**Background**

A supplier of robot kits sells to student and club teams, who bolt its units into robots of their own. It needs a swerve module: one small driven wheel that also steers, with its drives built in. Four equal modules carry and move a 20 kg competition robot. Matches last two and a half minutes, indoors, on foam tiles with grit and fibres.

**Goals**

- Free speed at least 2.2 m/s. Push at the floor at least 30 N for 2.5 s, and 6 N continuously.
- Steering turns without end both ways, at 75 rpm or more unloaded, and holds its heading during a full push.
- The controller can read the steering angle, and wheel travel in steps of 1 mm or finer.
- Either drive can be swapped between matches with hex keys, without opening the wheel's running gear.

**Constraints**

- Each module carries 5 kg and survives a 150 N knock on the tyre, upward or from any side.
- Height at most 275 mm. The part that turns with the wheel stays within an 80 mm circle; everything above it within 95 x 80 mm in plan.
- Only the wheel comes within 7 mm of the floor.
- Mass at most 1.25 kg.
- It bolts with M4 screws to a chassis of the goBILDA pattern: 48 mm members, 4 mm holes on an 8 mm grid, 14 mm holes every 24 mm.
- The controller offers a 12 V port of 10 A with a settable limit, a 7.4 V supply of 7 A with an analogue input, and 3.3 V counter inputs.
- Robots travel in parked cars at up to 50 °C.
- About 100 modules a year, at a middle price. The maker is a small precision machine shop. It can't pay for production tools that need thousands of pieces to earn their cost, and one person assembles with hand tools.

## Design

**Steering without end, so no wire may cross the joint**

The fork has to turn for ever, so anything electrical on it needs a slip ring. A gearmotor lying in the fork also fails on size: the 12 V unit that I want is 99.5 mm long without its shaft, and the circle is 80 mm. Both drives therefore stay on the frame.

Two equal motors working through a differential would do that too. But each weighs about 0.4 kg, and a second one in place of a 0.08 kg servo takes my 1.1 kg estimate past 1.4 kg. A single motor beside the steering axis needs 24 mm of frame and 36 mm of motor on its side. With the 58 mm that the steering gear takes on the other, that is 118 mm against 95. So the gearmotor stands shaft down on the steering axis, and a servo beside it turns the fork.

The price is a coupling between the two motions. With the motor held, steering by an angle rolls the wheel by the same angle, and the controller has to correct for it.

**Speed and push**

The gearmotor gives 1,150 rpm free and 0.77 N m stalled at 9.2 A. I keep everything after it at 1:1. A 41 mm wheel then runs at π x 0.041 x 1,150 / 60 = 2.5 m/s. If the gears and belt lose a tenth, 0.7 N m reaches the wheel, which is 0.7 / 0.0205 = 34 N. The tyre carries 49 N and grips with a friction of about 1, so the motor stalls before the tyre slips. The port must therefore be limited: 9.2 A for 3 s at most, and 2 A rms over any minute. The second limit ends a full push after 2² x 60 / 9.2² = 2.8 s. Even three seconds put only 12 x 9.2 x 3 = 331 J into the armature, about 10 K.

The motor's encoder gives 28 counts a turn. Through 5.2:1 that is 129 / 146 = 0.9 mm of travel a count.

**Getting past the tyre**

The wheel sits on the steering axis, so a knock at the floor has no lever to twist the steering. It also means that the drive shaft would run into the tyre, so the corner must be turned above it. Two 14-tooth mitre gears of module 1.25 do that. At stall they pass 0.77 / 0.0074 = 104 N at mid-face. They are case-hardened 16MnCr5, since small teeth that reverse under load wear first. Their 9.2 mm tip radius, the 20.5 mm wheel and 1.8 mm between them set the cross shaft 31.5 mm above the axle.

From there the drive must go down beside the wheel. Two equal spur gears on 31.5 mm centres would reach to about 4 mm from the floor, and the brief allows 7. A 3 mm pitch belt on 19-tooth pulleys stays 10 mm up, flanges included. The 41-tooth belt is one tooth longer than the centres ask, and an idler on its back takes that up. Two screws behind the fork set it.

A thin cover fills the gap between gears and tyre, with 0.5 mm to the teeth and about 0.8 mm to the rubber. It keeps the tyre's grit off the gears, but two 4.2 mm key holes and the slot round the spacer are still open. The holes need plugs, and the slot a lip on the cover.

All three shafts are 7 mm stainless hexagons with their corners turned to fit 8 mm bores. The flats carry the torque, and set screws only place the hubs. In a 150 N upward knock the axle sees 150 x 24.2 x 27.4 / 51.6 = 1,930 N mm, or 57 MPa on a 7 mm round. One shaft length serves as both axle and cross shaft.

The tyre is natural rubber moulded on the primed aluminium hub, with twelve rubber studs in the hub's drilled holes. One simple mould is all the tooling that this takes.

**A nylon fork on an aluminium tube**

The fork needs features from all six sides: the wheel's well, gear room, belt pocket, bearing seats, idler window and key holes. Milled, it means six set-ups or several bolted pieces. Printed in PA12 powder it is one piece with no tool, and only close fits such as the bearing seats are machined.

Nylon asks for care in two places. It creeps under screws, so the four M4 screws into the steering tube clamp through aluminium limiters. It also grows more than steel: from 20 to 50 °C a 22 mm seat gains about 22 x 0.00009 x 30 = 0.06 mm on its bearing. I bore those seats 0.09 mm tight, and the 14 mm ones 0.07.

The tube is 6061 and runs in two 30 x 37 x 4 bearings, 35 mm apart. A 150 N side knock at the floor puts 150 x 120.8 / 35 = 518 N on the lower one and 368 N on the upper. The tube's 20 mm waist sees only 19 MPa. The robot's weight goes from the tube's flange through the lower bearing into its block, and never through the servo.

The frame is a 48 mm U-channel in 6063, which brings the chassis pattern with it. Three milled blocks between its flanges carry the two bearings and the motor.

**Holding the heading**

Scrubbing the 16 mm tread on the spot takes about 49 x 0.004 = 0.2 N m. The drive's reaction adds up to 0.77, so steering needs 0.97 N m at worst. The servo is rated at 1 and stalls at 3.3. The rated margin is thin, but full push lasts only seconds.

Two 48-tooth gears of module 0.8 join it to the tube at 1:1, so the servo's own angle signal is the fork's angle, mirrored. With 40 teeth the servo's case would start 22 mm from the axis, 0.5 mm from the blocks, with no room for a bracket wall. Stall puts 3.3 / 0.0192 = 172 N on a tooth, about 90 MPa at its root, which suits 7075. Backlash is 0.16 mm, or 0.5° at the fork, plus the servo's own.

The servo hangs in a printed PETG bracket. Threadlocker would crack that plastic, so its screws go into lock nuts.

**Leads, assembly and swapping**

The motor's two 18 AWG leads and the encoder's four run down behind the motor. The servo's four 20 AWG leads pass the gears through a finger on the bracket, and a printed clip on the far flange's edge holds them above. A cable tie there would need cutters and a new tie at every swap. The clip's two 0.5 mm bumps snap into a grid hole, and by calculation about 6 N pulls it off. All end in keyed sockets, clipped into a printed holder on the motor block.

Blocks, tube, drive shaft and fork go together first. Then the pod stands on its head, and the second mitre gear, spacer and pulleys lie in nests while the cross shaft is pushed through. Cover, wheel, axle and idler follow. The pod slides into the channel from its open side, and the gearmotor drops into a hexagon coupling. The bracket goes in before the far flange is screwed, so that the flange can still spring.

Afterwards the gearmotor lifts out by four side screws once its plugs are pulled and the servo's socket is unclipped. Heads of chassis screws inside the channel above its block would stop it. A groove in the block's web side, 26 mm wide and 2.7 deep, therefore passes M4 button heads, which are 2.2 high, and the motor itself stays 2.8 mm from the web. The instructions must ask for such screws there, through the web within 8 mm of its middle, put in before the gearmotor. The servo comes off with its bracket by four more side screws, once the clip is pulled off its lead. To refit it, the far flange's block screws may have to be slackened.

**Against the brief**

- Height: met, 246.8 mm. Turning circle: met, 72 mm over the screw heads. Plan above it: met, about 82 x 68 mm.
- Floor clearance: 8 mm under the fork with the wheel unloaded. Tyre squash and sinking into the foam may take 1 mm of it, to be measured under 49 N; beyond that the fork must end higher, round smaller axle bearings, since a harder tyre would sink deeper.
- Mass: about 1.1 kg by estimate; to be weighed.
- Free speed: met, 2.5 m/s. Push: 34 N for 2.8 s and 0.14 / 0.0205 = 6.8 N continuous by calculation; the assumed losses are to be tested, on a warm motor too, since 35 K in the winding already brings 34 N down to 30. If it falls short, the belt stage must gear down a little, which the free speed allows.
- Endless steering: met. Speed: met, 85 rpm unloaded. Heading under full push: to be tested, since an estimated 0.97 N m against 1 rated is too thin to call met, though the servo stalls only at 3.3.
- Angle and travel signals: met, at 0.9 mm a count.
- 5 kg load and 150 N knock: metal stresses are low, but the printed fork and the thin steering bearings are to be tested.
- Chassis pattern and ports: met, with 9.2 A and 6 A at most.
- 50 °C: the seats stay tight by calculation if boring errs by less than the 0.03 mm left; creep over a season, also of the PETG under its screws, is to be tested.
- Swapping the drives: met by calculation for the gearmotor where the chassis screws above its block go through the web's middle with button heads inside, since 2.2 mm heads pass the 2.7 mm groove; to be tested on a chassis bolted there through the web alone. Missed wherever other heads or nuts stand inside the channel above the block, since they stop it from lifting, and grooves toward the flanges would cut the block's own side threads. The supplier has yet to say whether teams can keep to the web's middle there. The block's side screws also need fresh threadlocker, whose setting time must fit between matches. Met for the servo, whose clip opens by hand; the clip is to be tested for keeping the lead off the gears.
- Price: not costed; quotes for 100 sets are needed before release.
- Making: the tyre's mould is the only production tool planned; assembly with hand tools is to be tried on a first module.

Some weak spots of my own choosing stay open. I estimate 30 N of belt tension, while stall asks for up to 0.77 / 0.0091 = 85 N, so the slack run goes loose. The idler's screws must set at least 85 / 2 = 43 N, and tooth jump must be tested at that. None of the bearings is sealed: the 608s and the 624 must become 2RS, and the shielded ones be tested in grit. Nothing measures the fork's angle directly, so gear play stays invisible to the controller; if the buyer can't accept that error, the fork needs its own angle sensor.

design.py (build123d, millimetres) builds the pieces and their assembly, and ends with product, the parts list, where each made piece names the folder of its shop programs. Its other words: bodies: what moves as one, the first standing still; joins: how the copies of a body hold; joints: a tree, each at 0 in the pose drawn; couples: gears, screws, belts and cables; cables: drawn only; order: each copy with the way it comes from, and how far; show: about six seconds of the product at work; stands: false if it is held, hung or bolted down; mounted: what a wall, door or bench holds; part_of: the larger machine; carries: the load of its use; yearly: how many are made in a year; spec: the ratings, loads, sizes and flows of such a product; drives: what moves each axis; tools: tool points with their payload; unit: two parts of one bought reducer or screw. Part 1 of 2:

FILE: design.py
"""Coaxial swerve module: a gearmotor drives the wheel down the steering axis, and a servo turns the fork."""

from math import acos, asin, atan2, cos, degrees, hypot, pi, radians, sin, sqrt, tan

from build123d import *


# Axes. The channel's pieces are drawn in its own frame: x toward the open side, y across the flanges.
WHEEL_D = 41
Z_AXLE = WHEEL_D / 2
SHAFT_CENTRES = 31.5
Z_CROSS = Z_AXLE + SHAFT_CENTRES
CHANNEL_TURN = 47.7
BREAK = 0.3  # edge break and lead-in

# Threads and the 16 mm bolt square of the goBILDA pattern
PITCH = {2: 0.4, 3: 0.5, 4: 0.7}
BOLT_SQUARE = 16
BOLTS = [(x * BOLT_SQUARE / 2, y * BOLT_SQUARE / 2) for x, y in ((1, 1), (-1, 1), (-1, -1), (1, -1))]
M4_CLEAR = 4.3
PILOT_D = 14
PLAY = 0.04  # taken off a pilot that slips into its bore
SEAT_GRIP, SMALL_GRIP = 0.02, 0.01  # a bearing's press in aluminium (N7), and a small one's (M6)
AXLE_GRIP, CROSS_GRIP = 0.09, 0.07  # in nylon, which outgrows steel: the seats stay tight to 60 C
SLIP = 0.02  # taken off a journal that slides through its bearings
END_FLOAT = 0.1  # left where a second face would otherwise seat first
PRINT_PLAY, PUSH_PLAY, RUN_PLAY = 0.3, 0.2, 0.5  # a print slides, is pushed in, or clears what turns
SEAM = 0.3

# Channel: goBILDA 48 mm U section
CHANNEL_W, CHANNEL_L, CHANNEL_WALL = 48, 96, 2.5
Z_CHANNEL = 79.3
GRID, CELL, GRID_HOLE = 8, 24, 4.1
CELLS = [CELL * k for k in range(1, CHANNEL_L // CELL)]
ROWS = [z for z in range(GRID, CHANNEL_L, GRID) if z % CELL]
SCREW_X = 2 * GRID
NEAR, FAR = GRID * sqrt(2), CELL / 2  # the slots join these two bolt circles
ROUND_HOLES = [(s * SCREW_X, z) for s in (-1, 1) for z in ROWS]
SLOTS = [((s * FAR, z), (s * SCREW_X, z)) for z in CELLS for s in (-1, 1)]
SLOTS += [((0, z + NEAR), (0, z + CELL - NEAR)) for z in [0, *CELLS]]
SLOTS += [((s * GRID, z + t * GRID), (s * FAR / sqrt(2), z + t * FAR / sqrt(2)))
          for z in [0, *CELLS, CHANNEL_L] for s in (-1, 1) for t in (-1, 1) if z + t * GRID in ROWS]

# Blocks between the flanges
BLOCK_W, BLOCK_R = CHANNEL_W - 2 * CHANNEL_WALL - 0.1, 1
BLOCK_T, MOTOR_BLOCK_T = 7, 8
Z_LOWER_BLOCK, Z_UPPER_BLOCK, Z_MOTOR_BLOCK = (Z_CHANNEL + GRID * row for row in (1, 5, 8))
Z_BRACKET_SCREWS = [Z_CHANNEL + GRID * row for row in (2, 4)]
SIDE_THREAD, SIDE_DRILL = 6.8, 8
HEAD_WAY_W, HEAD_WAY_DEPTH = 26, 2.7  # the motor block passes the button heads of chassis screws in the web

# Shafts: goBILDA 8 mm REX, a hexagon of 7 with its corners taken off
SHAFT_D, REX_AF, SHAFT_LEAD = 8, 7, 0.7
HEX_PLAY, HEX_LEAD = 0.05, 0.5
END_THREAD, END_DRILL = 8, 10
SET_SCREW_D, SET_SCREW_L = 3, 3

# Bearings: bore, outside, width, and the inner ring's shoulder
RING_ID, RING_OD, RING_W, RING_LAND = 30, 37, 4, 32  # 6706
SMALL_OD, SMALL_W, SMALL_LAND, SMALL_FLANGE_D, SMALL_FLANGE_T = 14, 5, 10, 15, 0.8
SMALL_BALL_D, SMALL_BALL_CIRCLE = 1.6, 11
AXLE_OD, AXLE_W, AXLE_LAND = 22, 7, 12.5  # 608
IDLER_OD, IDLER_W, IDLER_LAND = 13, 5, 6.9  # 624
BLOCK_SEAT_D, BLOCK_SHOULDER_D, TUBE_SEAT_D = RING_OD - SEAT_GRIP, 35.4, SMALL_OD - SMALL_GRIP
AXLE_SEAT_D, CROSS_SEAT_D = AXLE_OD - AXLE_GRIP, SMALL_OD - CROSS_GRIP
WASHER_D, WASHER_T = 11, 1.5

# Fork
Z_FORK_BOTTOM, Z_FORK_TOP = 8, 78
FORK_D, FORK_DEPTH, FORK_LEFT, FORK_RIGHT = 64, 48, -26.2, 29.4
FORK_BLEND, FORK_EDGE = 6, 0.9
WELL_W, WELL_DEPTH, Z_NOTCH = 28, 42.8, 11  # the wheel's well
Z_ROOF, Z_LEDGE, GEAR_ROOM_DEPTH, X_PARTITION, GEAR_DROP = 69, 46, 24, 10, 4  # the mitre gears' room
POCKET_RIGHT, POCKET_LEAD, X_WELL_CORNER, HUB_WAY_W = 22.5, 1, 11, 29.6  # the belt's pocket
AXLE_SHOULDER_D, BORE_CLEAR, FORK_PILOT_D = 13.5, 15.4, 36
FORK_BOLTS = [(x * 6, y * 12) for x, y in ((1, 1), (-1, 1), (-1, -1), (1, -1))]  # a key passes the gears to reach them
LIMITER_D, LIMITER_GRIP, LIMITER_NIP, LIMITER_HEAD_D, LIMITER_HEAD_T, SPOT_D = 7, 0.05, 0.03, 10, 1.2, 10.5
DOWEL_D, DOWEL_L, DOWEL_AT, DOWEL_OUT, DOWEL_DRILL, DOWEL_CLEAR = 4, 10, 11.5, 4, 7.5, 4.1
ACCESS_D, ACCESS_CHAMFER, SET_SCREW_AT = 4.2, 1, 15
AXLE_PROUD, CROSS_SUNK, CROSS_PROUD = 1.5, 0.6, 2
X_AXLE_LEFT = FORK_LEFT - AXLE_PROUD + AXLE_W  # the bearings' inner faces
X_AXLE_RIGHT = FORK_RIGHT + AXLE_PROUD - AXLE_W
X_CROSS_LEFT = FORK_LEFT + CROSS_SUNK + SMALL_W
X_CROSS_RIGHT = FORK_RIGHT + SMALL_FLANGE_T - SMALL_W

# Mitre gears, measured from the apex of their cones
MITRE_MODULE, MITRE_TEETH, MITRE_FACE, MITRE_BACKLASH = 1.25, 14, 3.7, 0.12
MITRE_ADDENDUM = 1.1  # stubbed, so the tips clear the round roots
MITRE_R = MITRE_MODULE * MITRE_TEETH / 2
MITRE_CONE = MITRE_R * sqrt(2)
MITRE_TOE = 1 - MITRE_FACE / MITRE_CONE
MITRE_LAND, MITRE_FRONT, MITRE_TIP_D, MITRE_HUB_D, NOSE_L = 5.8, 7, 18.4, 14, 0.6
MITRE_BACK = 2 * MITRE_R - MITRE_HUB_D / 2
MITRE_END = -X_CROSS_LEFT
MITRE_PHASE = 90 / MITRE_TEETH  # two equal gears then mesh with both set screws, and the flats under them, toward the access holes
PRESSURE_ANGLE = radians(20)

# The gear cover shuts the gears' room above the tyre; its trough and the belly round it are (radius, x) about the cross shaft
COVER_T, COVER_WALL, COVER_SCREWS, COVER_HOLE, COVER_PILOT = 2.5, 0.9, [(0, 17.8), (0, -17.8)], 3.2, (2.3, 8)
TROUGH_R = MITRE_TIP_D / 2 + RUN_PLAY
TROUGH = [(BORE_CLEAR / 2, -WELL_W / 2), (BORE_CLEAR / 2, -10.8), (TROUGH_R, -8.8), (TROUGH_R, -7), (6, -4)]
BELLY = [(12.7, PUSH_PLAY - WELL_W / 2), (12.7, -12), (TROUGH_R + COVER_WALL, -11), (TROUGH_R + COVER_WALL, -6.6), (8, -4.5)]

# Steering gears and tube
GEAR_MODULE, GEAR_TEETH, GEAR_W, GEAR_BACKLASH = 0.8, 48, 6, 0.08
GEAR_CENTRES = GEAR_MODULE * GEAR_TEETH
GEAR_OD = GEAR_MODULE * (GEAR_TEETH + 2)
GEAR_POCKET_D, GEAR_POCKET = 31, 1.4
Z_GEAR = 126
PINION_TURN = (2 * CHANNEL_TURN - 180 / GEAR_TEETH) % (360 / GEAR_TEETH) - 360 / GEAR_TEETH
Z_LOWER_RING = Z_LOWER_BLOCK - BLOCK_T / 2
Z_UPPER_RING = Z_UPPER_BLOCK + BLOCK_T / 2 - RING_W
COLLAR_L = Z_GEAR - Z_UPPER_RING - RING_W - END_FLOAT
SLEEVE_L = Z_UPPER_RING - Z_LOWER_RING - RING_W
Z_TUBE = Z_CROSS + MITRE_END + SMALL_FLANGE_T
TUBE_D, TUBE_L, TUBE_FLANGE_D, TUBE_STEP = RING_ID - SLIP, Z_GEAR - Z_TUBE, FORK_PILOT_D - SLIP, 0.5
TUBE_RECESS, TUBE_THREAD, TUBE_DRILL, FLANGE_THREAD, FLANGE_DRILL = 13, 9, 11, 7.5, 8.7
WAIST_D, WAIST_FROM, WAIST_TO = 20, 16, 39  # under the sleeve

# Gearmotor, measured up from its face
Z_MOTOR = Z_MOTOR_BLOCK + MOTOR_BLOCK_T / 2
GEARBOX_D, GEARBOX_L, GEARBOX_SEAM, GEARBOX_SCREWS_AT, GEARBOX_RATIO = 36, 25, 3.5, 7, 5.2
CAN_D, CAN_TOP = 35.6, 81.5
FLUX_D, FLUX_AT, FLUX_L, FLUX_SEAM_TURN = 37.4, 30.3, 34.2, -78
OUTPUT_L = 24  # 8 mm REX
ROTOR_SHAFT_D, BELL_D, BELL_T, TAB_Y, TAB_TOP, TAB = 3.2, 33.6, 1, 14, 8.6, (2.8, 0.6)
SPIGOT_L, FACE_THREAD, RING_GEAR_D, SUN_D, GEARS_FROM, CARRIER_TOP, GEARS_TO = 2, 8, 30, 7, 9, 12.5, 21
ROTOR_D, WINDING_D, COMMUTATOR_D, ROOM_FROM, CORE_FROM, CORE_TO, ROOM_TO = 23.2, 18, 9, 28, 36, 66, 77
CRIMP, WIDE_CRIMP, WIDE_CRIMP_TURN = (1.2, 1.6, 3), (1.6, 5, 5.4), 106

# Drive shaft and coupling
Z_COUPLING = Z_GEAR - TUBE_RECESS + SMALL_FLANGE_T
COUPLING_D, COUPLING_L, COUPLING_SCREW_AT, REX_L = 13, 21, 5, 9
Z_DRIVE_SHAFT = Z_CROSS + MITRE_FRONT
DRIVE_SHAFT_L = Z_COUPLING + REX_L - Z_DRIVE_SHAFT

# Belt stage: 3GT, 19 to 19 teeth. The belt is one tooth longer than the centres ask, and the idler takes that up.
BELT_PITCH, BELT_W, BELT_BACK, BELT_CORD, BELT_TEETH, PULLEY_TEETH = 3, 6, 1.26, 0.38, 41, 19
TOOTH_H, TOOTH_TIP_R, TOOTH_FLANK_R, TOOTH_OFFSET = 1.14, 0.85, 1.52, 0.61  # the 3GT tooth
TOOTH_RISE = sqrt((TOOTH_FLANK_R - TOOTH_TIP_R) ** 2 - TOOTH_OFFSET ** 2)
GROOVE_PLAY, GROOVE_TIP = 0.06, 0.3
PITCH_R = BELT_PITCH * PULLEY_TEETH / (2 * pi)
PULLEY_R = PITCH_R - BELT_CORD
PULLEY_L, PULLEY_FLANGE_D, PULLEY_FLANGE_T, X_UPPER_PULLEY = 8.3, 21, 1, 13.2
PULLEY_FLOAT = 0.25  # each side of the upper pulley, for the printed fork's width

# Wheel
TYRE_W, TREAD_W, TREAD_CROWN, TYRE_SIDE_D = 19, 16, 0.6, 37.4
HUB_D, HUB_W, HUB_STEP_D, HUB_STEP_W = 28.4, 21, 26.6, 23
HUB_NOSE_D, HUB_L, HUB_GROOVE_D, HUB_GROOVE_W, HUB_RELIEF_D = 14, 27.4, 26, 12, 8.4
HUB_HOLE_D, HUB_HOLES = 4.2, [(9.5, 30 + 60 * k) for k in range(6)]  # radius and turn
KEY_D, KEY_DEPTH, KEY_POINT = 5, 2.5, 1.5  # the tyre's rubber fills these holes
KEYS = [(turn - 30, z) for _, turn in HUB_HOLES for z in (-3, 3)]
X_BELT, Z_BELT = (X_UPPER_PULLEY + HUB_L / 2 + PULLEY_L) / 2, (Z_AXLE + Z_CROSS) / 2

# Idler: two screws draw its yoke in from the fork's back. Its travel of 1 each way takes up 1 of belt; half a turn past snug gives about 30 N.
Y_IDLER, IDLER_TRAVEL = 10, 1
YOKE_W, YOKE_GAP, YOKE_NOSE_R, YOKE_REACH, YOKE_FILLET = DOWEL_L, IDLER_W + 0.6, 4, 7.2, 2.5
YOKE_L, YOKE_T, YOKE_SCREW_AT, M3_CLEAR = 30, 3, 11.5, 3.4
INSERT_D, INSERT_L = 4, 4  # the hole for an M3 heat-set insert, whose knurl is 4.6 across
WELL_RIGHT = X_BELT - YOKE_W / 2 - PUSH_PLAY
Y_INSERTS = Y_IDLER + YOKE_REACH - IDLER_TRAVEL

# Cross shaft and axle are the same piece. As the axle it is shorter than what it carries, so its end screws clamp the stack.
# As the cross shaft it is fast in the left bearing, between mitre gear and washer, and floats in the right one.
X_CROSS_SHAFT = X_CROSS_LEFT - SMALL_W
FORK_SHAFT_L = X_CROSS_RIGHT + SMALL_W + CROSS_PROUD - X_CROSS_SHAFT
X_AXLE_SHAFT = (X_AXLE_LEFT + X_AXLE_RIGHT - FORK_SHAFT_L) / 2

# Spacers: bore, outside, length
SPACER_BORE = SHAFT_D + 0.1
GEAR_SPACER = (SPACER_BORE, SMALL_LAND, X_UPPER_PULLEY + MITRE_FRONT - PULLEY_FLOAT)
CROSS_SPACER = (SPACER_BORE, SMALL_LAND, X_CROSS_RIGHT - X_UPPER_PULLEY - PULLEY_L - PULLEY_FLOAT)
WHEEL_SPACER = (SPACER_BORE, AXLE_LAND, -HUB_L / 2 - X_AXLE_LEFT)
PULLEY_SPACER = (SPACER_BORE, AXLE_LAND, X_AXLE_RIGHT - HUB_L / 2 - PULLEY_L)
DRIVE_SPACER = (SPACER_BORE, SMALL_OD - 2, Z_COUPLING - 2 * SMALL_W - Z_TUBE + SMALL_FLANGE_T - RUN_PLAY)  # floats between the bearings; the tube's bore centres it for the shaft
SLEEVE = (RING_ID + 0.1, RING_LAND, SLEEVE_L)

# Standard-size servo: tab holes on 48 x 10, H25T spline
SERVO_W, SERVO_L, SERVO_H, SERVO_Y, SERVO_R, SERVO_EDGE = 20, 40, 36.8, -10, 1.5, 0.9
SERVO_HOLES = [(x * 5, SERVO_Y + y * 24) for x in (-1, 1) for y in (-1, 1)]
SERVO_TAB_L, SERVO_TAB_T, SERVO_TAB_HOLE, SERVO_SEAM, SERVO_RIBS_AT, SERVO_RIB, SERVO_RIB_DEPTH = 54, 2.8, 4.5, (1.9, 0.3), 5.6, 1.8, 0.5
GROMMET_AT, GROMMET, COVER_SCREW_D, COVER_SCREW_IN = 4.2, (9, 0.4, 4.4), 3.2, 2.2
SERVO_BOSS_D, SERVO_BOSS_H, SERVO_SHAFT_D, SERVO_SHAFT_IN = 10.4, 2.5, 7, 6
SPLINE_TEETH, SPLINE_D, SPLINE_ROOT_D, SPLINE_L = 25, 5.9, 5.4, 3.5
HORN_D, HORN_T, HORN_ARM_W, HORN_NOTCH, HORN_NOTCH_R = 32, 6, 11, 3.3, 3.5
HORN_PILOT_L, HORN_RECESS_D, HORN_SEAT = 2, 9, SPLINE_L + 0.2
Z_HORN = Z_GEAR - HORN_T

# Servo bracket. The window's back wall sets the gears' centres, its ends take the mesh's reversing force, and the screws' shanks the force that parts the gears.
Z_BRACKET, BRACKET_H, DECK_T, SADDLE_R = 115.5, 24.4, 8.8, RING_LAND / 2 + 1
BRACKET_L, BRACKET_BACK, BRACKET_NOSE, BRACKET_EDGE, GUSSET_T = 60, 23, 11, 0.9, 2.2
BRACKET_FRONT = GEAR_CENTRES + SERVO_W / 2
BRACKET_WALL = GEAR_CENTRES - SERVO_W / 2
SADDLE_W, SADDLE_LEAD = BLOCK_W, 1  # the flanges close on it as they do on the blocks
NUT_AF, NUT_H, NUT_PLAY, NUT_WALL, SIDE_HOLE_DEPTH = 7, 5, 0.1, 2.8, 9.8
DECK_HOLES = [(GEAR_CENTRES + x - (SERVO_TAB_HOLE - GRID_HOLE) / 2, y) for x, y in SERVO_HOLES]
LEAD_X, LEAD_Y, LEAD_PITCH = 27.3, 23.3, 1.5  # the servo lead's way past the gears
FINGER, FINGER_H, LEAD_SLOT = (9, 9.5), 6, (6.6, 2)
Z_SERVO_LEAD = Z_BRACKET - SERVO_H + GROMMET_AT
LEAD_CLIP_W, LEAD_CLIP_T, LEAD_CLIP_BUMP, Z_LEAD_CLIP = 2.5, 2, (1.2, 0.5), Z_MOTOR_BLOCK - GRID  # holds the lead above the gears

# The gearmotor's own encoder
Z_CAP = Z_MOTOR + CAN_TOP
CAP_D, CAP_H, CAP_WALL, CAP_SHELF, CAP_STEP_X, CAP_EDGE = 37, 18, 1.5, 11.6, -9.3, 0.5
CAP_SCREW_R, CAP_SCREW_TURNS, CAP_SCALLOP_D = 15.7, (240, 90), 4.6
CAP_SEAMS = [(180, CAP_SHELF), (214, 7)]  # turn, and length down from the shelf
CAP_WINDOW_W, CAP_WINDOW_H = 15, 10.5
BOARD_D, BOARD_T, BOARD_AT, BOARD_TONGUE, BOARD_TONGUE_W, BOARD_BORE = 25, 1.6, 3.6, 14.8, 12, 4.2
BOARD_SCREWS, M2_CLEAR = [(0, 9.5), (0, -9.5)], 2.2
MAGNET_D, MAGNET_T, MAGNET_GAP = 12, 2.5, 2.4
HEADER_PITCH, HEADER_L, HEADER_W, HEADER_H, HEADER_MOUTH = 2, 7.6, 9.9, 4.8, 14.5  # JST PH
PLUG_W, PLUG_H, PLUG_IN, PLUG_END = 8.8, 3.6, 5, HEADER_MOUTH + 1.6
Z_BOARD_TOP = Z_CAP + BOARD_AT + BOARD_T

# The leads' sockets stand mouth up in a holder at the channel's open side: width, thickness, length, poles, pitch, and place
Z_SOCKETS = Z_CHANNEL + CHANNEL_L - 1.5
POWER_SOCKET = (10.2, 5.2, 14, 2, 5, (28, 0))  # XT30U
ENCODER_SOCKET = (12.4, 5.75, 14, 4, 2.5, (20, -10))  # JST XH
SERVO_SOCKET = (12.8, 4.4, 17, 4, 3, (19.4, 9.3))  # Micro-Fit 3.0
CLIP_WALL, CLIP_FLOOR, CLIP_LEDGE, CLIP_SLOT = 1.6, 2.5, (0.6, 1), 2.2
CLIP_ARM, CLIP_BARB = (1.2, 8), (0.5, 1.5)
HOLDER_FOOT_T, HOLDER_POST, HOLDER_RIB, HOLDER_SCREW_Y = 2.5, (17.7, 5.5, 2.4), (12.5, 2), GRID


def polar(r, angle):
    return r * cos(radians(angle)), r * sin(radians(angle))


def chamfered(points):
    """The corners of a closed outline; a third number on a corner is its chamfer."""
    out = []
    for before, (r, z, *size), after in zip(points[-1:] + points[:-1], points, points[1:] + points[:1]):
        for other in (before, after) if size else ():
            run = hypot(other[0] - r, other[1] - z)
            out.append((r + (other[0] - r) * size[0] / run, z + (other[1] - z) * size[0] / run))
        out += [] if size else [(r, z)]
    return out


def half_section(points):
    with BuildSketch(Plane.XZ) as sketch:
        with BuildLine():
            Polyline(*chamfered(points), close=True)
        make_face()
    return sketch.sketch


def hexagon(across_flats, at=Plane.XY):
    """Corners on x, flats on y."""
    with BuildSketch(at) as sketch:
        RegularPolygon(across_flats / 2, 6, major_radius=False)
    return sketch.sketch


def tapped_hole(d, thread, drilled):
    CounterSinkHole(d / 2, d / 2 + BREAK, thread, 90)
    Hole((d - PITCH[d]) / 2, drilled)


def flange_faces(half_width, xs, zs):
    return [Plane((x, s * half_width, z), x_dir=(1, 0, 0), z_dir=(0, s, 0)).location for s in (-1, 1) for z in zs for x in xs]


def involute(angle):
    return tan(angle) - angle


def gap_angle(r, pitch_r, module, backlash):
    """Half the angle of a tooth gap at radius r."""
    base = pitch_r * cos(PRESSURE_ANGLE)
    return (pi * module / 2 + backlash) / (2 * pitch_r) - involute(PRESSURE_ANGLE) + involute(acos(min(base / r, 1)))


# ---- Frame

def make_channel():
    with BuildSketch() as pattern:
        with Locations(*[(0, z) for z in CELLS]):
            Circle(PILOT_D / 2)
        with Locations(*ROUND_HOLES):
            Circle(GRID_HOLE / 2)
        for a, b in SLOTS:
            SlotCenterPoint(((a[0] + b[0]) / 2, (a[1] + b[1]) / 2), b, GRID_HOLE)
    with BuildPart() as channel:
        with BuildSketch():
            Rectangle(CHANNEL_W, CHANNEL_W)
            with Locations((CHANNEL_WALL, 0)):
                Rectangle(CHANNEL_W, CHANNEL_W - 2 * CHANNEL_WALL, mode=Mode.SUBTRACT)
        extrude(amount=CHANNEL_L)
        extrude(Plane.XZ * pattern.sketch, CHANNEL_W, both=True, mode=Mode.SUBTRACT)
        extrude(Plane.YZ * pattern.sketch, -CHANNEL_W, mode=Mode.SUBTRACT)
    return channel.part


BLOCK_BORE = [(0, -BLOCK_T / 2), (BLOCK_SEAT_D / 2 + BREAK, -BLOCK_T / 2), (BLOCK_SEAT_D / 2, BREAK - BLOCK_T / 2), (BLOCK_SEAT_D / 2, RING_W - BLOCK_T / 2),
              (BLOCK_SHOULDER_D / 2, RING_W - BLOCK_T / 2), (BLOCK_SHOULDER_D / 2, BLOCK_T / 2), (0, BLOCK_T / 2)]


def make_bearing_block():
    with BuildPart() as block:
        with BuildSketch():
            RectangleRounded(BLOCK_W, BLOCK_W, BLOCK_R)
        extrude(amount=BLOCK_T / 2, both=True)
        revolve(half_section(BLOCK_BORE), Axis.Z, mode=Mode.SUBTRACT)
        with Locations(*flange_faces(BLOCK_W / 2, (-SCREW_X, SCREW_X), [0])):
            tapped_hole(4, SIDE_THREAD, SIDE_DRILL)
    return block.part


HOLDER_SCREWS = [Pos(BLOCK_W / 2, s * HOLDER_SCREW_Y, 0) * Rot(0, 90, 0) for s in (-1, 1)]


def make_motor_block():
    with BuildPart() as block:
        with BuildSketch():
            RectangleRounded(BLOCK_W, BLOCK_W, BLOCK_R)
        extrude(amount=MOTOR_BLOCK_T / 2, both=True)
        with Locations((0, 0, MOTOR_BLOCK_T / 2)):
            CounterSinkHole(PILOT_D / 2, PILOT_D / 2 + BREAK, counter_sink_angle=90)
        with Locations(*BOLTS):
            Hole(M4_CLEAR / 2)
        with Locations((-BLOCK_W / 2, 0, 0)):
            Box(2 * HEAD_WAY_DEPTH, HEAD_WAY_W, 2 * MOTOR_BLOCK_T, mode=Mode.SUBTRACT)
        with Locations(*flange_faces(BLOCK_W / 2, (-SCREW_X, SCREW_X), [0]), *HOLDER_SCREWS):
            tapped_hole(4, SIDE_THREAD, SIDE_DRILL)
    return block.part


def nut_pocket(seat, way):
    """A hexagon, corners on x, that is open along x (way 0) or at the flat that looks that way."""
    across = NUT_AF + NUT_PLAY
    with BuildSketch(seat) as sketch:
        RegularPolygon(across / 2, 6, major_radius=False)
        with Locations(Rot(0, 0, way)):
            Rectangle(0.7 * across, across / sqrt(3) if way else across, align=(Align.MIN, Align.CENTER))
    return sketch.sketch


def make_servo_bracket():
    """The origin is on the steering axis, level with the deck's top."""
    far_end = SERVO_Y + BRACKET_L / 2
    hanging = (Align.MIN, Align.CENTER, Align.MAX)
    with BuildPart() as bracket:
        with BuildSketch(Plane.XZ.offset(-far_end)):
            Polygon((BRACKET_BACK, -BRACKET_H), (BRACKET_WALL, -BRACKET_H), (BRACKET_FRONT, -DECK_T), (BRACKET_FRONT, 0), (BRACKET_BACK, 0), align=None)
        extrude(amount=BRACKET_L)
        ends = bracket.faces().filter_by(Plane.XZ).edges()
        chamfer(ends + bracket.edges().filter_by(Axis.Y).sort_by(Axis.Z)[:2].sort_by(Axis.X)[:1], BRACKET_EDGE)
        # Room for the servo's case in the deck, and for its tabs between the gussets
        with Locations((BRACKET_WALL, SERVO_Y, 0)):
            Box(SERVO_L, SERVO_L + PUSH_PLAY, BRACKET_H, align=hanging, mode=Mode.SUBTRACT)
            with Locations((0, 0, -DECK_T)):
                Box(SERVO_L, BRACKET_L - 2 * GUSSET_T, BRACKET_H, align=hanging, mode=Mode.SUBTRACT)
        # The saddle between the flanges, and the groove that takes the near flange's edge
        with BuildSketch() as saddle:
            with Locations((BRACKET_NOSE, 0)):
                Rectangle(CHANNEL_W / 2 - BRACKET_NOSE, SADDLE_W, align=(Align.MIN, Align.CENTER))
            chamfer(saddle.vertices().group_by(Axis.X)[0], SADDLE_LEAD)
        extrude(amount=-BRACKET_H)
        Hole(SADDLE_R)
        with Locations((CHANNEL_W / 2 + PRINT_PLAY, -SADDLE_W / 2, 0)):
            Box(CHANNEL_WALL, (CHANNEL_W - SADDLE_W) / 2 + PRINT_PLAY, BRACKET_H, align=Align.MAX, mode=Mode.SUBTRACT)
        # A finger holds the servo's lead against the far flange
        with BuildSketch():
            with Locations((CHANNEL_W / 2 + PRINT_PLAY, far_end - GUSSET_T)):
                Rectangle(*FINGER, align=Align.MIN)
            with Locations((LEAD_X + LEAD_SLOT[0] / 2, LEAD_Y)):
                Rectangle(2 * LEAD_SLOT[0], LEAD_SLOT[1], align=(Align.MAX, Align.CENTER), mode=Mode.SUBTRACT)
        extrude(amount=-FINGER_H)
        # Lock nuts are pushed into slots in the saddle and pockets in the deck
        for side in (-1, 1):
            for z, out in zip(Z_BRACKET_SCREWS, (-1, 1)):
                seat = Plane((SCREW_X, side * (SADDLE_W / 2 - NUT_WALL), z - Z_BRACKET), x_dir=(0, 0, out), z_dir=(0, -side, 0))
                extrude(nut_pocket(seat, 0), NUT_H + PRINT_PLAY, mode=Mode.SUBTRACT)
        with Locations(*flange_faces(SADDLE_W / 2, [SCREW_X], [z - Z_BRACKET for z in Z_BRACKET_SCREWS])):
            Hole(GRID_HOLE / 2, SIDE_HOLE_DEPTH)
        for x, y in DECK_HOLES:
            extrude(nut_pocket(Plane((x, y, -NUT_H)), -90 if y > SERVO_Y else 90), NUT_H, mode=Mode.SUBTRACT)
        with Locations(*DECK_HOLES):
            Hole(GRID_HOLE / 2, DECK_T)
    return bracket.part


def socket_clip(socket, side):
    """A floor takes the plug's push and a ledge its pull; the socket slides in from the front, past the barb of the arm on that side."""
    width, thickness, length = socket[:3]
    near, (arm_t, arm_h), (barb, ramp) = thickness / 2 + PUSH_PLAY, CLIP_ARM, CLIP_BARB
    back, catch = -CLIP_WALL, width + PUSH_PLAY

    def outline(z, *points):
        with BuildSketch(Plane.XY.offset(z)) as sketch:
            Polygon(*[(x, side * y) for x, y in points][::side], align=None)
        return sketch.sketch

    with BuildPart() as clip:
        extrude(outline(-length - CLIP_FLOOR, (back, -near - CLIP_WALL), (width, -near - CLIP_WALL), (width, -near), (0, -near), (0, near + arm_t), (back, near + arm_t)),
                CLIP_FLOOR + length + PUSH_PLAY + CLIP_LEDGE[1], dir=(0, 0, 1))
        with Locations((0, 0, -length)):
            Box(width, 2 * (near + arm_t), CLIP_FLOOR, align=(Align.MIN, Align.CENTER, Align.MAX))
            with Locations((CLIP_LEDGE[0], 0, 0)):
                Box(width, CLIP_SLOT, CLIP_FLOOR, align=(Align.MIN, Align.CENTER, Align.MAX), mode=Mode.SUBTRACT)
        lip = CLIP_LEDGE[0] - thickness / 2
        extrude(outline(PUSH_PLAY, (0, -near), (width, -near), (width, lip), (CLIP_LEDGE[0], lip), (CLIP_LEDGE[0], near), (0, near)), CLIP_LEDGE[1], dir=(0, 0, 1))
        extrude(outline(-(length + arm_h) / 2, (0, near), (catch, near), (catch, thickness / 2 - barb), (catch + ramp / 3, thickness / 2 - barb), (catch + ramp, near + arm_t / 3),
                        (catch + ramp, near + arm_t), (0, near + arm_t)), arm_h, dir=(0, 0, 1))
    return clip.part


def make_socket_holder():
    """The origin is on the steering axis, level with the sockets' mouths."""
    clips = [(socket, socket_clip(socket, side)) for socket, side in ((POWER_SOCKET, 1), (ENCODER_SOCKET, -1), (SERVO_SOCKET, 1))]
    (post_x, post_y, post_t), (rib_y, rib_t) = HOLDER_POST, HOLDER_RIB
    front, top = BLOCK_W / 2 + HOLDER_FOOT_T, Z_MOTOR - Z_SOCKETS
    with BuildPart() as holder:
        for socket, clip in clips:
            with Locations(socket[5]):
                add(clip)
        # A wall ties the three clips together, and fences in the motor's leads
        with Locations((POWER_SOCKET[5][0], 0, PUSH_PLAY + CLIP_LEDGE[1])):
            Box(CLIP_WALL, 2 * (post_y + RUN_PLAY), PUSH_PLAY + CLIP_LEDGE[1] + POWER_SOCKET[2] + CLIP_FLOOR, align=(Align.MAX, Align.CENTER, Align.MAX))
        # Two angle posts stand on the motor block, and the foot is screwed to its face
        for socket, side in ((ENCODER_SOCKET, -1), (SERVO_SOCKET, 1)):
            corners = [(post_x, post_y), (post_x + post_t, post_y), (post_x + post_t, rib_y), (front, rib_y), (front, rib_y + rib_t), (post_x, rib_y + rib_t)]
            with BuildSketch(Plane.XY.offset(top)):
                Polygon(*[(x, side * y) for x, y in corners][::side], align=None)
            extrude(amount=-top - socket[2], dir=(0, 0, 1))
        with Locations((front, 0, top)):
            Box(HOLDER_FOOT_T, 2 * (rib_y + rib_t), MOTOR_BLOCK_T, align=(Align.MAX, Align.CENTER, Align.MAX))
        with Locations((0, 0, Z_MOTOR_BLOCK - Z_SOCKETS)), Locations(*HOLDER_SCREWS):
            Cylinder(M4_CLEAR / 2, 2 * HOLDER_FOOT_T, mode=Mode.SUBTRACT)
    return holder.part


def make_lead_clip():
    """Pushed by hand over the far flange's edge and the servo's lead; two bumps snap into a grid hole. The origin is on the steering axis."""
    bump_r, bump_h = LEAD_CLIP_BUMP
    bump_x, end, middle = SCREW_X + GRID_HOLE / 2 - bump_r - END_FLOAT, LEAD_X + 2 * LEAD_PITCH, (CHANNEL_W - CHANNEL_WALL) / 2
    with BuildPart() as clip:
        with BuildSketch():
            with Locations((end + LEAD_CLIP_T, middle)):
                Rectangle(end + LEAD_CLIP_T - bump_x + 2 * bump_r, CHANNEL_WALL + 2 * LEAD_CLIP_T, align=(Align.MAX, Align.CENTER))
            with Locations((end, middle)):
                Rectangle(end, CHANNEL_WALL, align=(Align.MAX, Align.CENTER), mode=Mode.SUBTRACT)
        extrude(amount=LEAD_CLIP_W / 2, both=True)
        with Locations(*[Pos(bump_x, middle + s * CHANNEL_WALL / 2, 0) * Rot(s * 90, 0, 0) for s in (-1, 1)]):
            Cone(bump_r, bump_r - bump_h, bump_h, align=(Align.CENTER, Align.CENTER, Align.MIN))
    return clip.part


# ---- Steering

TUBE_SECTION = [(TUBE_SEAT_D / 2, 0, BREAK), (TUBE_FLANGE_D / 2, 0, 0.5),
                (TUBE_FLANGE_D / 2, Z_LOWER_RING - TUBE_STEP - Z_TUBE, BREAK), (RING_LAND / 2, Z_LOWER_RING - TUBE_STEP - Z_TUBE),
                (RING_LAND / 2, Z_LOWER_RING - Z_TUBE), (TUBE_D / 2, Z_LOWER_RING - Z_TUBE), (TUBE_D / 2, TUBE_L, 0.5),
                (BORE_CLEAR / 2, TUBE_L, BREAK), (BORE_CLEAR / 2, TUBE_L - TUBE_RECESS), (TUBE_SEAT_D / 2, TUBE_L - TUBE_RECESS, 0.2)]


def make_steering_tube():
    with BuildPart() as tube:
        revolve(half_section(TUBE_SECTION), Axis.Z)
        revolve(half_section([(WAIST_D / 2, WAIST_FROM), (RING_ID, WAIST_FROM), (RING_ID, WAIST_TO), (WAIST_D / 2, WAIST_TO)]), Axis.Z, mode=Mode.SUBTRACT)
        with Locations((0, 0, TUBE_L)), Locations(*BOLTS):
            tapped_hole(4, TUBE_THREAD, TUBE_DRILL)
        with Locations(Rot(180, 0, 0)), Locations(*FORK_BOLTS):
            tapped_hole(4, FLANGE_THREAD, FLANGE_DRILL)
        with Locations((-DOWEL_AT, 0, 0)):
            Hole((DOWEL_D - SEAT_GRIP) / 2, DOWEL_DRILL)
    return tube.part


def spacer_section(bore, outside, length):
    return [(bore / 2, 0, BREAK), (outside / 2, 0), (outside / 2, length), (bore / 2, length, BREAK)]


def make_spacer(sizes):
    with BuildPart() as spacer:
        revolve(half_section(spacer_section(*sizes)), Axis.Z)
    return spacer.part


def make_bearing_sleeve():
    """Lies on the tube between the two inner rings, and sets the blocks' distance."""
    return make_spacer(SLEEVE)


def spur_outline():
    pitch_r, root_r, tip_r = GEAR_CENTRES / 2, GEAR_CENTRES / 2 - 1.25 * GEAR_MODULE, GEAR_OD / 2
    radii = [root_r + (tip_r - root_r) * k / 4 for k in range(5)]
    half = [(r, 180 / GEAR_TEETH - degrees(gap_angle(r, pitch_r, GEAR_MODULE, GEAR_BACKLASH))) for r in radii]
    with BuildSketch() as sketch:
        with BuildLine():
            for k in range(GEAR_TEETH):
                at, step = k * 360 / GEAR_TEETH, 360 / GEAR_TEETH
                Spline(*[polar(r, at - a) for r, a in half])
                ThreePointArc(polar(tip_r, at - half[-1][1]), polar(tip_r, at), polar(tip_r, at + half[-1][1]))
                Spline(*[polar(r, at + a) for r, a in reversed(half)])
                ThreePointArc(polar(root_r, at + half[0][1]), polar(root_r, at + step / 2), polar(root_r, at + step - half[0][1]))
        make_face()
    return sketch.sketch


GEAR_WEB = GEAR_W - GEAR_POCKET
GEAR_TOP = [(GEAR_OD / 2, 0), (GEAR_OD / 2, GEAR_W), (GEAR_POCKET_D / 2, GEAR_W), (GEAR_POCKET_D / 2, GEAR_WEB), (PILOT_D / 2, GEAR_WEB, BREAK), (PILOT_D / 2, 0, BREAK)]
COLLAR_SECTION = [((TUBE_D + PLAY) / 2, 0), ((TUBE_D + PLAY) / 2, -COLLAR_L, 0.2), (RING_LAND / 2, -COLLAR_L), (RING_LAND / 2, 0)]


def make_spur_gear(collar):
    with BuildPart() as gear:
        extrude(spur_outline(), GEAR_W, dir=(0, 0, 1))
        revolve(half_section([(0, 0), (PILOT_D / 2 + BREAK, 0), (PILOT_D / 2, BREAK), *GEAR_TOP[4:1:-1], (0, GEAR_W)]), Axis.Z, mode=Mode.SUBTRACT)
        if collar:
            revolve(half_section(COLLAR_SECTION), Axis.Z)
        with Locations(*BOLTS):
            Hole(M4_CLEAR / 2)
    return gear.part


def make_steering_gear():
    """It seats on the tube's end. Its collar centres it, and hangs the fork on the upper bearing when the robot is lifted."""
    return make_spur_gear(collar=True)


def make_steering_pinion():
    return make_spur_gear(collar=False)


def spline_outline(play):
    return [polar(((SPLINE_ROOT_D if k % 2 else SPLINE_D) + play) / 2, k * 180 / SPLINE_TEETH) for k in range(2 * SPLINE_TEETH)]


HORN_SECTION = [(SPLINE_ROOT_D / 2, 0), (HORN_D / 2, 0), (HORN_D / 2, HORN_T), ((PILOT_D - PLAY) / 2, HORN_T), ((PILOT_D - PLAY) / 2, HORN_T + HORN_PILOT_L, BREAK),
                (HORN_RECESS_D / 2, HORN_T + HORN_PILOT_L), (HORN_RECESS_D / 2, HORN_SEAT), (SPLINE_ROOT_D / 2, HORN_SEAT)]


def make_servo_hub():
    with BuildPart() as hub:
        revolve(half_section(HORN_SECTION), Axis.Z)
        with BuildSketch():
            with PolarLocations((HORN_ARM_W + HORN_D) / sqrt(2), 4):
                RectangleRounded(HORN_D, HORN_D, HORN_NOTCH_R, rotation=45)
        extrude(amount=HORN_NOTCH, mode=Mode.SUBTRACT)
        with BuildSketch():
            Polygon(*spline_outline(PLAY), align=None)
        extrude(amount=HORN_T, mode=Mode.SUBTRACT)
        with Locations(*BOLTS):
            Hole(2)
    return hub.part


def well_outline(play):
    """The wheel's well from below. Its right corners are filled, for the idler's screws."""
    with BuildSketch() as sketch, Locations((play - WELL_W / 2, 0)):
        for right, depth in ((X_WELL_CORNER, WELL_DEPTH), (WELL_RIGHT, HUB_WAY_W)):
            Rectangle(WELL_W / 2 + right - 2 * play, depth - 2 * play, align=(Align.MIN, Align.CENTER))
    return sketch.sketch


# With the fork on its top, mitre gear, spacer and pulley lie in these nests while the cross shaft goes in: from x, to x, across, and how far it runs down
NESTS = [(X_CROSS_LEFT, -WELL_W / 2, BORE_CLEAR, GEAR_DROP), (X_PARTITION, WELL_RIGHT, SMALL_LAND + 2 * RUN_PLAY, Z_CROSS),
         (WELL_RIGHT, POCKET_RIGHT, PULLEY_FLANGE_D + 2 * RUN_PLAY, Z_CROSS)]


def make_fork():
    with BuildPart() as core:
        # The outside is this core, grown all round by the blend radius
        with BuildSketch(Plane.YZ.offset(FORK_LEFT + FORK_BLEND)):
            with Locations((0, Z_AXLE)):
                Circle(FORK_DEPTH / 2 - FORK_BLEND)
                Rectangle(FORK_DEPTH - 2 * FORK_BLEND, Z_FORK_TOP, align=(Align.CENTER, Align.MIN))
        extrude(amount=FORK_RIGHT - FORK_LEFT - 2 * FORK_BLEND)
        Cylinder(FORK_D / 2 - FORK_BLEND, 4 * Z_FORK_TOP, rotation=(0, 0, 90), mode=Mode.INTERSECT)
    with BuildPart() as fork:
        add(core.part.solid().offset_3d(None, FORK_BLEND, kind=Kind.ARC))
        split(bisect_by=Plane.XY.offset(Z_FORK_TOP), keep=Keep.BOTTOM)
        split(bisect_by=Plane.XY.offset(Z_FORK_BOTTOM), keep=Keep.TOP)
        chamfer(fork.faces().sort_by(Axis.Z)[-1].edges(), FORK_EDGE)
        with BuildSketch(Plane.XZ):
            for x, way in ((FORK_LEFT, 1), (FORK_RIGHT, -1)):
                with Locations((x, Z_FORK_BOTTOM)):
                    Rectangle(FORK_EDGE * sqrt(2), 4 * FORK_EDGE, rotation=45 * way)
        extrude(amount=FORK_DEPTH, both=True, mode=Mode.SUBTRACT)
        # Wheel well
        extrude(well_outline(0), Z_LEDGE, mode=Mode.SUBTRACT)
        Box(WELL_W, FORK_D, 2 * Z_NOTCH, mode=Mode.SUBTRACT)
        # The gears' room, the nests, of which the last is the belt's pocket, and the cover's screws
        with BuildSketch(Plane.XY.offset(Z_LEDGE)):
            with Locations((X_PARTITION, 0)):
                Rectangle(X_PARTITION + WELL_W / 2, GEAR_ROOM_DEPTH, align=(Align.MAX, Align.CENTER))
            with Locations(*FORK_BOLTS):
                Circle(SPOT_D / 2)
        extrude(amount=Z_ROOF - Z_LEDGE, mode=Mode.SUBTRACT)
        for start, end, across, drop in NESTS:
            with BuildSketch(Plane.YZ.offset(start)), Locations((0, Z_CROSS - drop / 2)):
                SlotCenterToCenter(drop, across, rotation=90)
            extrude(amount=end - start, mode=Mode.SUBTRACT)
        with BuildSketch(Plane.YZ.offset(WELL_RIGHT)), Locations((0, Z_FORK_BOTTOM)):
            Trapezoid(NESTS[-1][2] + 2 * POCKET_LEAD, 2 * POCKET_LEAD, 45, align=(Align.CENTER, Align.MIN))
        extrude(amount=POCKET_RIGHT - WELL_RIGHT, mode=Mode.SUBTRACT)
        with Locations(Pos(0, 0, Z_LEDGE) * Rot(180, 0, 0)), Locations(*COVER_SCREWS):
            Hole(COVER_PILOT[0] / 2, COVER_PILOT[1])
        # The idler's window, the recess that sinks its yoke in the back, and the inserts' holes
        for y, high in ((Y_IDLER - YOKE_NOSE_R - IDLER_TRAVEL, IDLER_OD + 2 * RUN_PLAY), (Y_INSERTS, YOKE_L + 2 * PUSH_PLAY)):
            with Locations((X_BELT, y, Z_BELT)):
                Box(YOKE_W + 2 * PUSH_PLAY, FORK_DEPTH, high, align=(Align.CENTER, Align.MIN, Align.CENTER), mode=Mode.SUBTRACT)
        with Locations(*flange_faces(Y_INSERTS, [X_BELT], (Z_BELT - YOKE_SCREW_AT, Z_BELT + YOKE_SCREW_AT))[2:]):
            Hole(INSERT_D / 2, 2 * INSERT_L)
        # The tube's pilot, the limiters' holes and the dowel's
        with Locations((0, 0, Z_FORK_TOP)):
            CounterBoreHole(BORE_CLEAR / 2, FORK_PILOT_D / 2, Z_FORK_TOP - Z_TUBE, Z_FORK_TOP - Z_ROOF)
            with Locations(*FORK_BOLTS):
                Hole(LIMITER_D / 2, Z_FORK_TOP - Z_ROOF)
            with Locations((-DOWEL_AT, 0)):
                Hole(DOWEL_CLEAR / 2, Z_FORK_TOP - Z_ROOF)
        chamfer(fork.faces().sort_by(Axis.Z)[-1].inner_wires().edges(), BREAK)
        # Bearing seats. The axle's two go in from outside, and the axle holds them in.
        for x, way in ((FORK_LEFT, -1), (FORK_RIGHT, 1)):
            with Locations(Plane((x, 0, Z_AXLE), z_dir=(way, 0, 0))):
                CounterBoreHole(AXLE_SHOULDER_D / 2, AXLE_SEAT_D / 2, AXLE_W - AXLE_PROUD, abs(x))
                CounterSinkHole(AXLE_SEAT_D / 2, AXLE_SEAT_D / 2 + BREAK, 1, 90)
        # The cross shaft's left one goes in from inside: its flange takes the mitre gear's thrust
        with Locations(Plane((X_CROSS_LEFT, 0, Z_CROSS), z_dir=(1, 0, 0))):
            Hole(BORE_CLEAR / 2, SMALL_FLANGE_T)
        for x in (X_CROSS_LEFT - SMALL_FLANGE_T, FORK_RIGHT):
            with Locations(Plane((x, 0, Z_CROSS), z_dir=(1, 0, 0))):
                Cone(CROSS_SEAT_D / 2, CROSS_SEAT_D / 2 + 0.2, 0.2, align=(Align.CENTER, Align.CENTER, Align.MAX), mode=Mode.SUBTRACT)
                Cylinder(CROSS_SEAT_D / 2, FORK_RIGHT - POCKET_RIGHT, align=(Align.CENTER, Align.CENTER, Align.MAX), mode=Mode.SUBTRACT)
        # A key reaches the mitre gears' set screws through these
        with Locations(Plane.XZ.offset(FORK_DEPTH / 2)), Locations((0, Z_CROSS + SET_SCREW_AT), (-SET_SCREW_AT, Z_CROSS)):
            CounterSinkHole(ACCESS_D / 2, ACCESS_D / 2 + ACCESS_CHAMFER, FORK_DEPTH / 2, 90)
    return fork.part


LIMITER_L = Z_TUBE - Z_ROOF - LIMITER_NIP
LIMITER_SECTION = [(M4_CLEAR / 2, -LIMITER_HEAD_T, 0.2), (LIMITER_HEAD_D / 2, -LIMITER_HEAD_T), (LIMITER_HEAD_D / 2, 0), ((LIMITER_D + LIMITER_GRIP) / 2, 0),
                   ((LIMITER_D + LIMITER_GRIP) / 2, LIMITER_L, 0.2), (M4_CLEAR / 2, LIMITER_L, 0.2)]


def make_compression_limiter():
    """The screw's preload goes through it into the tube; its head only nips the fork's nylon floor."""
    with BuildPart() as limiter:
        revolve(half_section(LIMITER_SECTION), Axis.Z)
    return limiter.part


def make_gear_cover():
    """Keeps the gears' grease in and the tyre's grit out. The origin is where the shafts cross."""
    top = Z_LEDGE - Z_CROSS

    def about_shaft(points):
        with BuildSketch() as sketch:
            Polygon((points[-1][1], 0), *[(x, r) for r, x in reversed(points)], (points[0][1], 0), align=None)
        return sketch.sketch

    with BuildPart() as cover:
        revolve(about_shaft(BELLY), Axis.X)
        split(bisect_by=Plane.XY.offset(top), keep=Keep.BOTTOM)
        extrude(Pos(0, 0, top) * well_outline(PUSH_PLAY), -COVER_T)
        revolve(about_shaft(TROUGH), Axis.X, mode=Mode.SUBTRACT)
        with Locations(*COVER_SCREWS):
            Hole(COVER_HOLE / 2, Z_CROSS)
    return cover.part


# ---- Wheel drive

COUPLING_SECTION = [(REX_AF / 2, 0), (SMALL_LAND / 2, 0), (SMALL_LAND / 2, NOSE_L), (COUPLING_D / 2, NOSE_L, BREAK), (COUPLING_D / 2, COUPLING_L, BREAK),
                    (REX_AF / 2, COUPLING_L, HEX_LEAD)]


def make_coupling():
    with BuildPart() as coupling:
        revolve(half_section(COUPLING_SECTION), Axis.Z)
        extrude(hexagon(REX_AF + HEX_PLAY), COUPLING_L, mode=Mode.SUBTRACT)
        with Locations(Plane.XZ.offset(COUPLING_D / 2)), Locations((0, COUPLING_SCREW_AT)):
            Hole(SET_SCREW_D / 2, COUPLING_D / 2)
    return coupling.part


def shaft_section(length):
    return [(0, 0), ((SHAFT_D - SLIP) / 2, 0, SHAFT_LEAD), ((SHAFT_D - SLIP) / 2, length, SHAFT_LEAD), (0, length)]


def make_rex_shaft(length, tapped):
    with BuildPart() as shaft:
        extrude(hexagon(REX_AF), length)
        revolve(half_section(shaft_section(length)), Axis.Z, mode=Mode.INTERSECT)
        if tapped:
            with Locations(Rot(180, 0, 0), Pos(0, 0, length)):
                tapped_hole(4, END_THREAD, END_DRILL)
    return shaft.part


def make_drive_shaft():
    return make_rex_shaft(DRIVE_SHAFT_L, tapped=False)


def make_fork_shaft():
    return make_rex_shaft(FORK_SHAFT_L, tapped=True)


def on_back_cone(height, share=1):
    """Radius and z of a point so high above the pitch cone, at a share of the cone distance."""
    return (MITRE_R + height / sqrt(2)) * share, (height / sqrt(2) - MITRE_R) * share


FACE_SLOPE = (MITRE_CONE + MITRE_ADDENDUM) / (MITRE_CONE - MITRE_ADDENDUM)
MITRE_SECTION = [(REX_AF / 2, -MITRE_END, HEX_LEAD), (SMALL_LAND / 2, -MITRE_END), (SMALL_LAND / 2, NOSE_L - MITRE_END), (MITRE_HUB_D / 2, NOSE_L - MITRE_END, BREAK),
                 (MITRE_HUB_D / 2, -MITRE_BACK), (MITRE_TIP_D / 2, MITRE_TIP_D / 2 - 2 * MITRE_R), (MITRE_TIP_D / 2, -MITRE_TIP_D / 2 / FACE_SLOPE),
                 (MITRE_LAND * FACE_SLOPE, -MITRE_LAND), *[(2 * MITRE_R * MITRE_TOE - z, -z) for z in (MITRE_LAND, MITRE_FRONT)], (REX_AF / 2, -MITRE_FRONT, HEX_LEAD)]


def mitre_flank():
    """One flank at the heel, from the base circle outward: height above the pitch cone, and half the gap's width."""
    base, out = MITRE_CONE * cos(PRESSURE_ANGLE), []
    for k in range(7):
        r = base + 0.05 + (MITRE_CONE + 1.4 * MITRE_MODULE - base) * (k / 6) ** 1.5
        turn = gap_angle(r, MITRE_CONE, MITRE_MODULE, MITRE_BACKLASH) * sqrt(2)
        radius, z = on_back_cone(r - MITRE_CONE)
        share = MITRE_CONE * sqrt(2) / (radius * cos(turn) - z)
        out.append((share * (radius * cos(turn) + z) / sqrt(2), share * radius * sin(turn)))
    return out


def mitre_gap(share):
    """A tooth gap with a full round root, across the pitch cone at a share of the cone distance."""
    flank = [(h * share, w * share) for h, w in mitre_flank()]
    (h, w), across = flank[0], Plane((MITRE_R * share, 0, -MITRE_R * share), x_dir=(1, 0, 1), z_dir=(-1, 0, 1))
    with BuildSketch(across) as sketch:
        with BuildLine():
            Spline(*flank)
            Line(flank[-1], (flank[-1][0], -flank[-1][1]))
            Spline(*[(a, -b) for a, b in reversed(flank)])
            ThreePointArc((h, -w), (h - w, 0), (h, w))
        make_face()
    return sketch.sketch


def make_mitre_gear():
    with BuildPart() as gap:
        loft([mitre_gap(MITRE_TOE - 0.05), mitre_gap(1.05)], ruled=True)
    with BuildPart() as gear:
        revolve(half_section(MITRE_SECTION), Axis.Z)
        with PolarLocations(0, MITRE_TEETH, MITRE_PHASE):
            add(gap.part, mode=Mode.SUBTRACT)
        extrude(hexagon(REX_AF + HEX_PLAY), -MITRE_END, mode=Mode.SUBTRACT)
        with Locations(Plane.XZ.offset(MITRE_HUB_D / 2)), Locations((0, -SET_SCREW_AT)):
            Hole(SET_SCREW_D / 2, MITRE_HUB_D / 2)
    return gear.part


PULLEY_SECTION = [(REX_AF / 2, 0, HEX_LEAD), (PULLEY_FLANGE_D / 2, 0, 0.2), (PULLEY_FLANGE_D / 2, PULLEY_FLANGE_T), (REX_AF / 2, PULLEY_FLANGE_T)]

def pulley_groove(turn, grown=0):
    """One groove is the belt's tooth with play all round: the six ends of its five arcs (tip round, flank, root, flank, tip round), and their centres."""
    root_r, flank_r = TOOTH_TIP_R + GROOVE_PLAY, TOOTH_FLANK_R + GROOVE_PLAY
    root = Vector(PULLEY_R - TOOTH_H + TOOTH_TIP_R, 0)
    flank = root + Vector(TOOTH_RISE, TOOTH_OFFSET)
    out, apart = PULLEY_R - GROOVE_TIP, flank_r + GROOVE_TIP
    tip = Vector(polar(out, degrees(atan2(flank.Y, flank.X) - acos((out ** 2 + flank.length ** 2 - apart ** 2) / (2 * out * flank.length)))))
    ends = [tip.normalized() * (PULLEY_R + grown), flank + (tip - flank).normalized() * (flank_r - grown), root + (root - flank).normalized() * (root_r - grown)]

    def both_sides(half, middle=()):
        points = [*half, *middle, *[Vector(p.X, -p.Y) for p in reversed(half)]]
        return [polar(p.length, turn + degrees(atan2(p.Y, p.X))) for p in points]

    return both_sides(ends), both_sides([tip, flank], [root])


def make_pulley():
    """One flange only: the two pulleys face opposite ways and guide the belt between them."""
    step, root_r, flank_r = 360 / PULLEY_TEETH, TOOTH_TIP_R + GROOVE_PLAY, TOOTH_FLANK_R + GROOVE_PLAY
    with BuildPart() as pulley:
        revolve(half_section(PULLEY_SECTION), Axis.Z)
        with BuildSketch(Plane.XY.offset(PULLEY_FLANGE_T)):
            with BuildLine():
                for k in range(PULLEY_TEETH):
                    ends = pulley_groove(k * step)[0] + pulley_groove((k + 1) * step)[0][:1]
                    for start, end, radius in zip(ends, ends[1:], (-GROOVE_TIP, flank_r, root_r, flank_r, -GROOVE_TIP, -PULLEY_R)):
                        RadiusArc(start, end, radius)
            make_face()
        extrude(amount=PULLEY_L - PULLEY_FLANGE_T, dir=(0, 0, 1))
        with Locations((0, 0, PULLEY_L)):
            CounterSinkHole(REX_AF / 2, REX_AF / 2 + HEX_LEAD, counter_sink_angle=90)
        extrude(hexagon(REX_AF + HEX_PLAY), PULLEY_L, mode=Mode.SUBTRACT)
    return pulley.part


def make_idler_yoke():
    """The origin is the idler's centre, and z its axis."""
    with BuildPart() as yoke:
        with BuildSketch() as outline:
            Circle(YOKE_NOSE_R)
            Rectangle(2 * YOKE_NOSE_R, YOKE_REACH, align=(Align.CENTER, Align.MIN))
            with Locations((0, YOKE_REACH)):
                Rectangle(YOKE_L, YOKE_T, align=(Align.CENTER, Align.MIN))
            fillet([v for v in outline.vertices() if abs(v.Y - YOKE_REACH) < 0.01 and abs(v.X) < YOKE_SCREW_AT], YOKE_FILLET)
        extrude(amount=YOKE_W / 2, both=True)
        with Locations((0, YOKE_REACH, 0)):
            Box(YOKE_L, 2 * YOKE_REACH, YOKE_GAP, align=(Align.CENTER, Align.MAX, Align.CENTER), mode=Mode.SUBTRACT)
        with Locations((0, 0, YOKE_W / 2)):
            CounterSinkHole((DOWEL_D - SEAT_GRIP) / 2, DOWEL_D / 2 + BREAK, counter_sink_angle=90)
        with Locations(*flange_faces(YOKE_REACH + YOKE_T, (-YOKE_SCREW_AT, YOKE_SCREW_AT), [0])[2:]):
            Hole(M3_CLEAR / 2, YOKE_T)
    return yoke.part


def make_drive_spacer():
    return make_spacer(DRIVE_SPACER)


def make_gear_spacer():
    return make_spacer(GEAR_SPACER)


def make_cross_spacer():
    return make_spacer(CROSS_SPACER)


def make_wheel_spacer():
    return make_spacer(WHEEL_SPACER)


def make_pulley_spacer():
    return make_spacer(PULLEY_SPACER)


HUB_SIDE = [(HUB_GROOVE_D / 2, HUB_GROOVE_W / 2), (HUB_D / 2, HUB_GROOVE_W / 2), (HUB_D / 2, HUB_W / 2), (HUB_STEP_D / 2, HUB_W / 2), (HUB_STEP_D / 2, HUB_STEP_W / 2, BREAK),
            (HUB_NOSE_D / 2, HUB_STEP_W / 2), (HUB_NOSE_D / 2, HUB_L / 2, BREAK), (HUB_RELIEF_D / 2, HUB_L / 2, BREAK), (HUB_RELIEF_D / 2, HUB_W / 2),
            (REX_AF / 2, (HUB_W - HUB_RELIEF_D + REX_AF) / 2)]
HUB_SECTION = [(r, -z, *edge) for r, z, *edge in reversed(HUB_SIDE)] + HUB_SIDE


def tyre_keys():
    """Drilled into the groove's floor, between the lightening holes."""
    floor = HUB_GROOVE_D / 2 - KEY_DEPTH
    with BuildPart() as key:
        revolve(half_section([(0, floor - KEY_POINT), (KEY_D / 2, floor), (KEY_D / 2, HUB_D / 2), (0, HUB_D / 2)]), Axis.Z)
    return [Pos(0, 0, z) * Rot(0, 0, turn) * Rot(0, 90, 0) * key.part for turn, z in KEYS]


def make_wheel_hub():
    with BuildPart() as hub:
        revolve(half_section(HUB_SECTION), Axis.Z)
        extrude(hexagon(REX_AF + HEX_PLAY), HUB_L, both=True, mode=Mode.SUBTRACT)
        with Locations(*[polar(*place) for place in HUB_HOLES]):
            Hole(HUB_HOLE_D / 2)
        add(tyre_keys(), mode=Mode.SUBTRACT)
    return hub.part


def make_tyre():
    """Bonded to the primed hub, and keyed in it by twelve studs of its own rubber, which alone carry the stall torque at 0.25 MPa."""
    shoulder = WHEEL_D / 2 - TREAD_CROWN
    with BuildPart() as tyre:
        with BuildSketch(Plane.XZ):
            with BuildLine():
                crown = ThreePointArc((shoulder, -TREAD_W / 2), (WHEEL_D / 2, 0), (shoulder, TREAD_W / 2))
                for s, end in ((-1, 0), (1, 1)):
                    TangentArc(crown @ end, (TYRE_SIDE_D / 2, s * TYRE_W / 2), tangent=(crown % end) * s)
                    Polyline(*[(d / 2, s * w / 2) for d, w in ((TYRE_SIDE_D, TYRE_W), (HUB_D, TYRE_W), (HUB_D, HUB_GROOVE_W), (HUB_GROOVE_D, HUB_GROOVE_W), (HUB_GROOVE_D, 0))])
            make_face()
            with Locations((WHEEL_D / 2, 0)):
                Circle(SEAM / 2, mode=Mode.SUBTRACT)
        revolve(axis=Axis.Z)
        add(tyre_keys())
    return tyre.part


# ---- Bought units. The gearmotor is sold with its encoder and cap.

CAP_SCREWS = [polar(CAP_SCREW_R, a) for a in CAP_SCREW_TURNS]
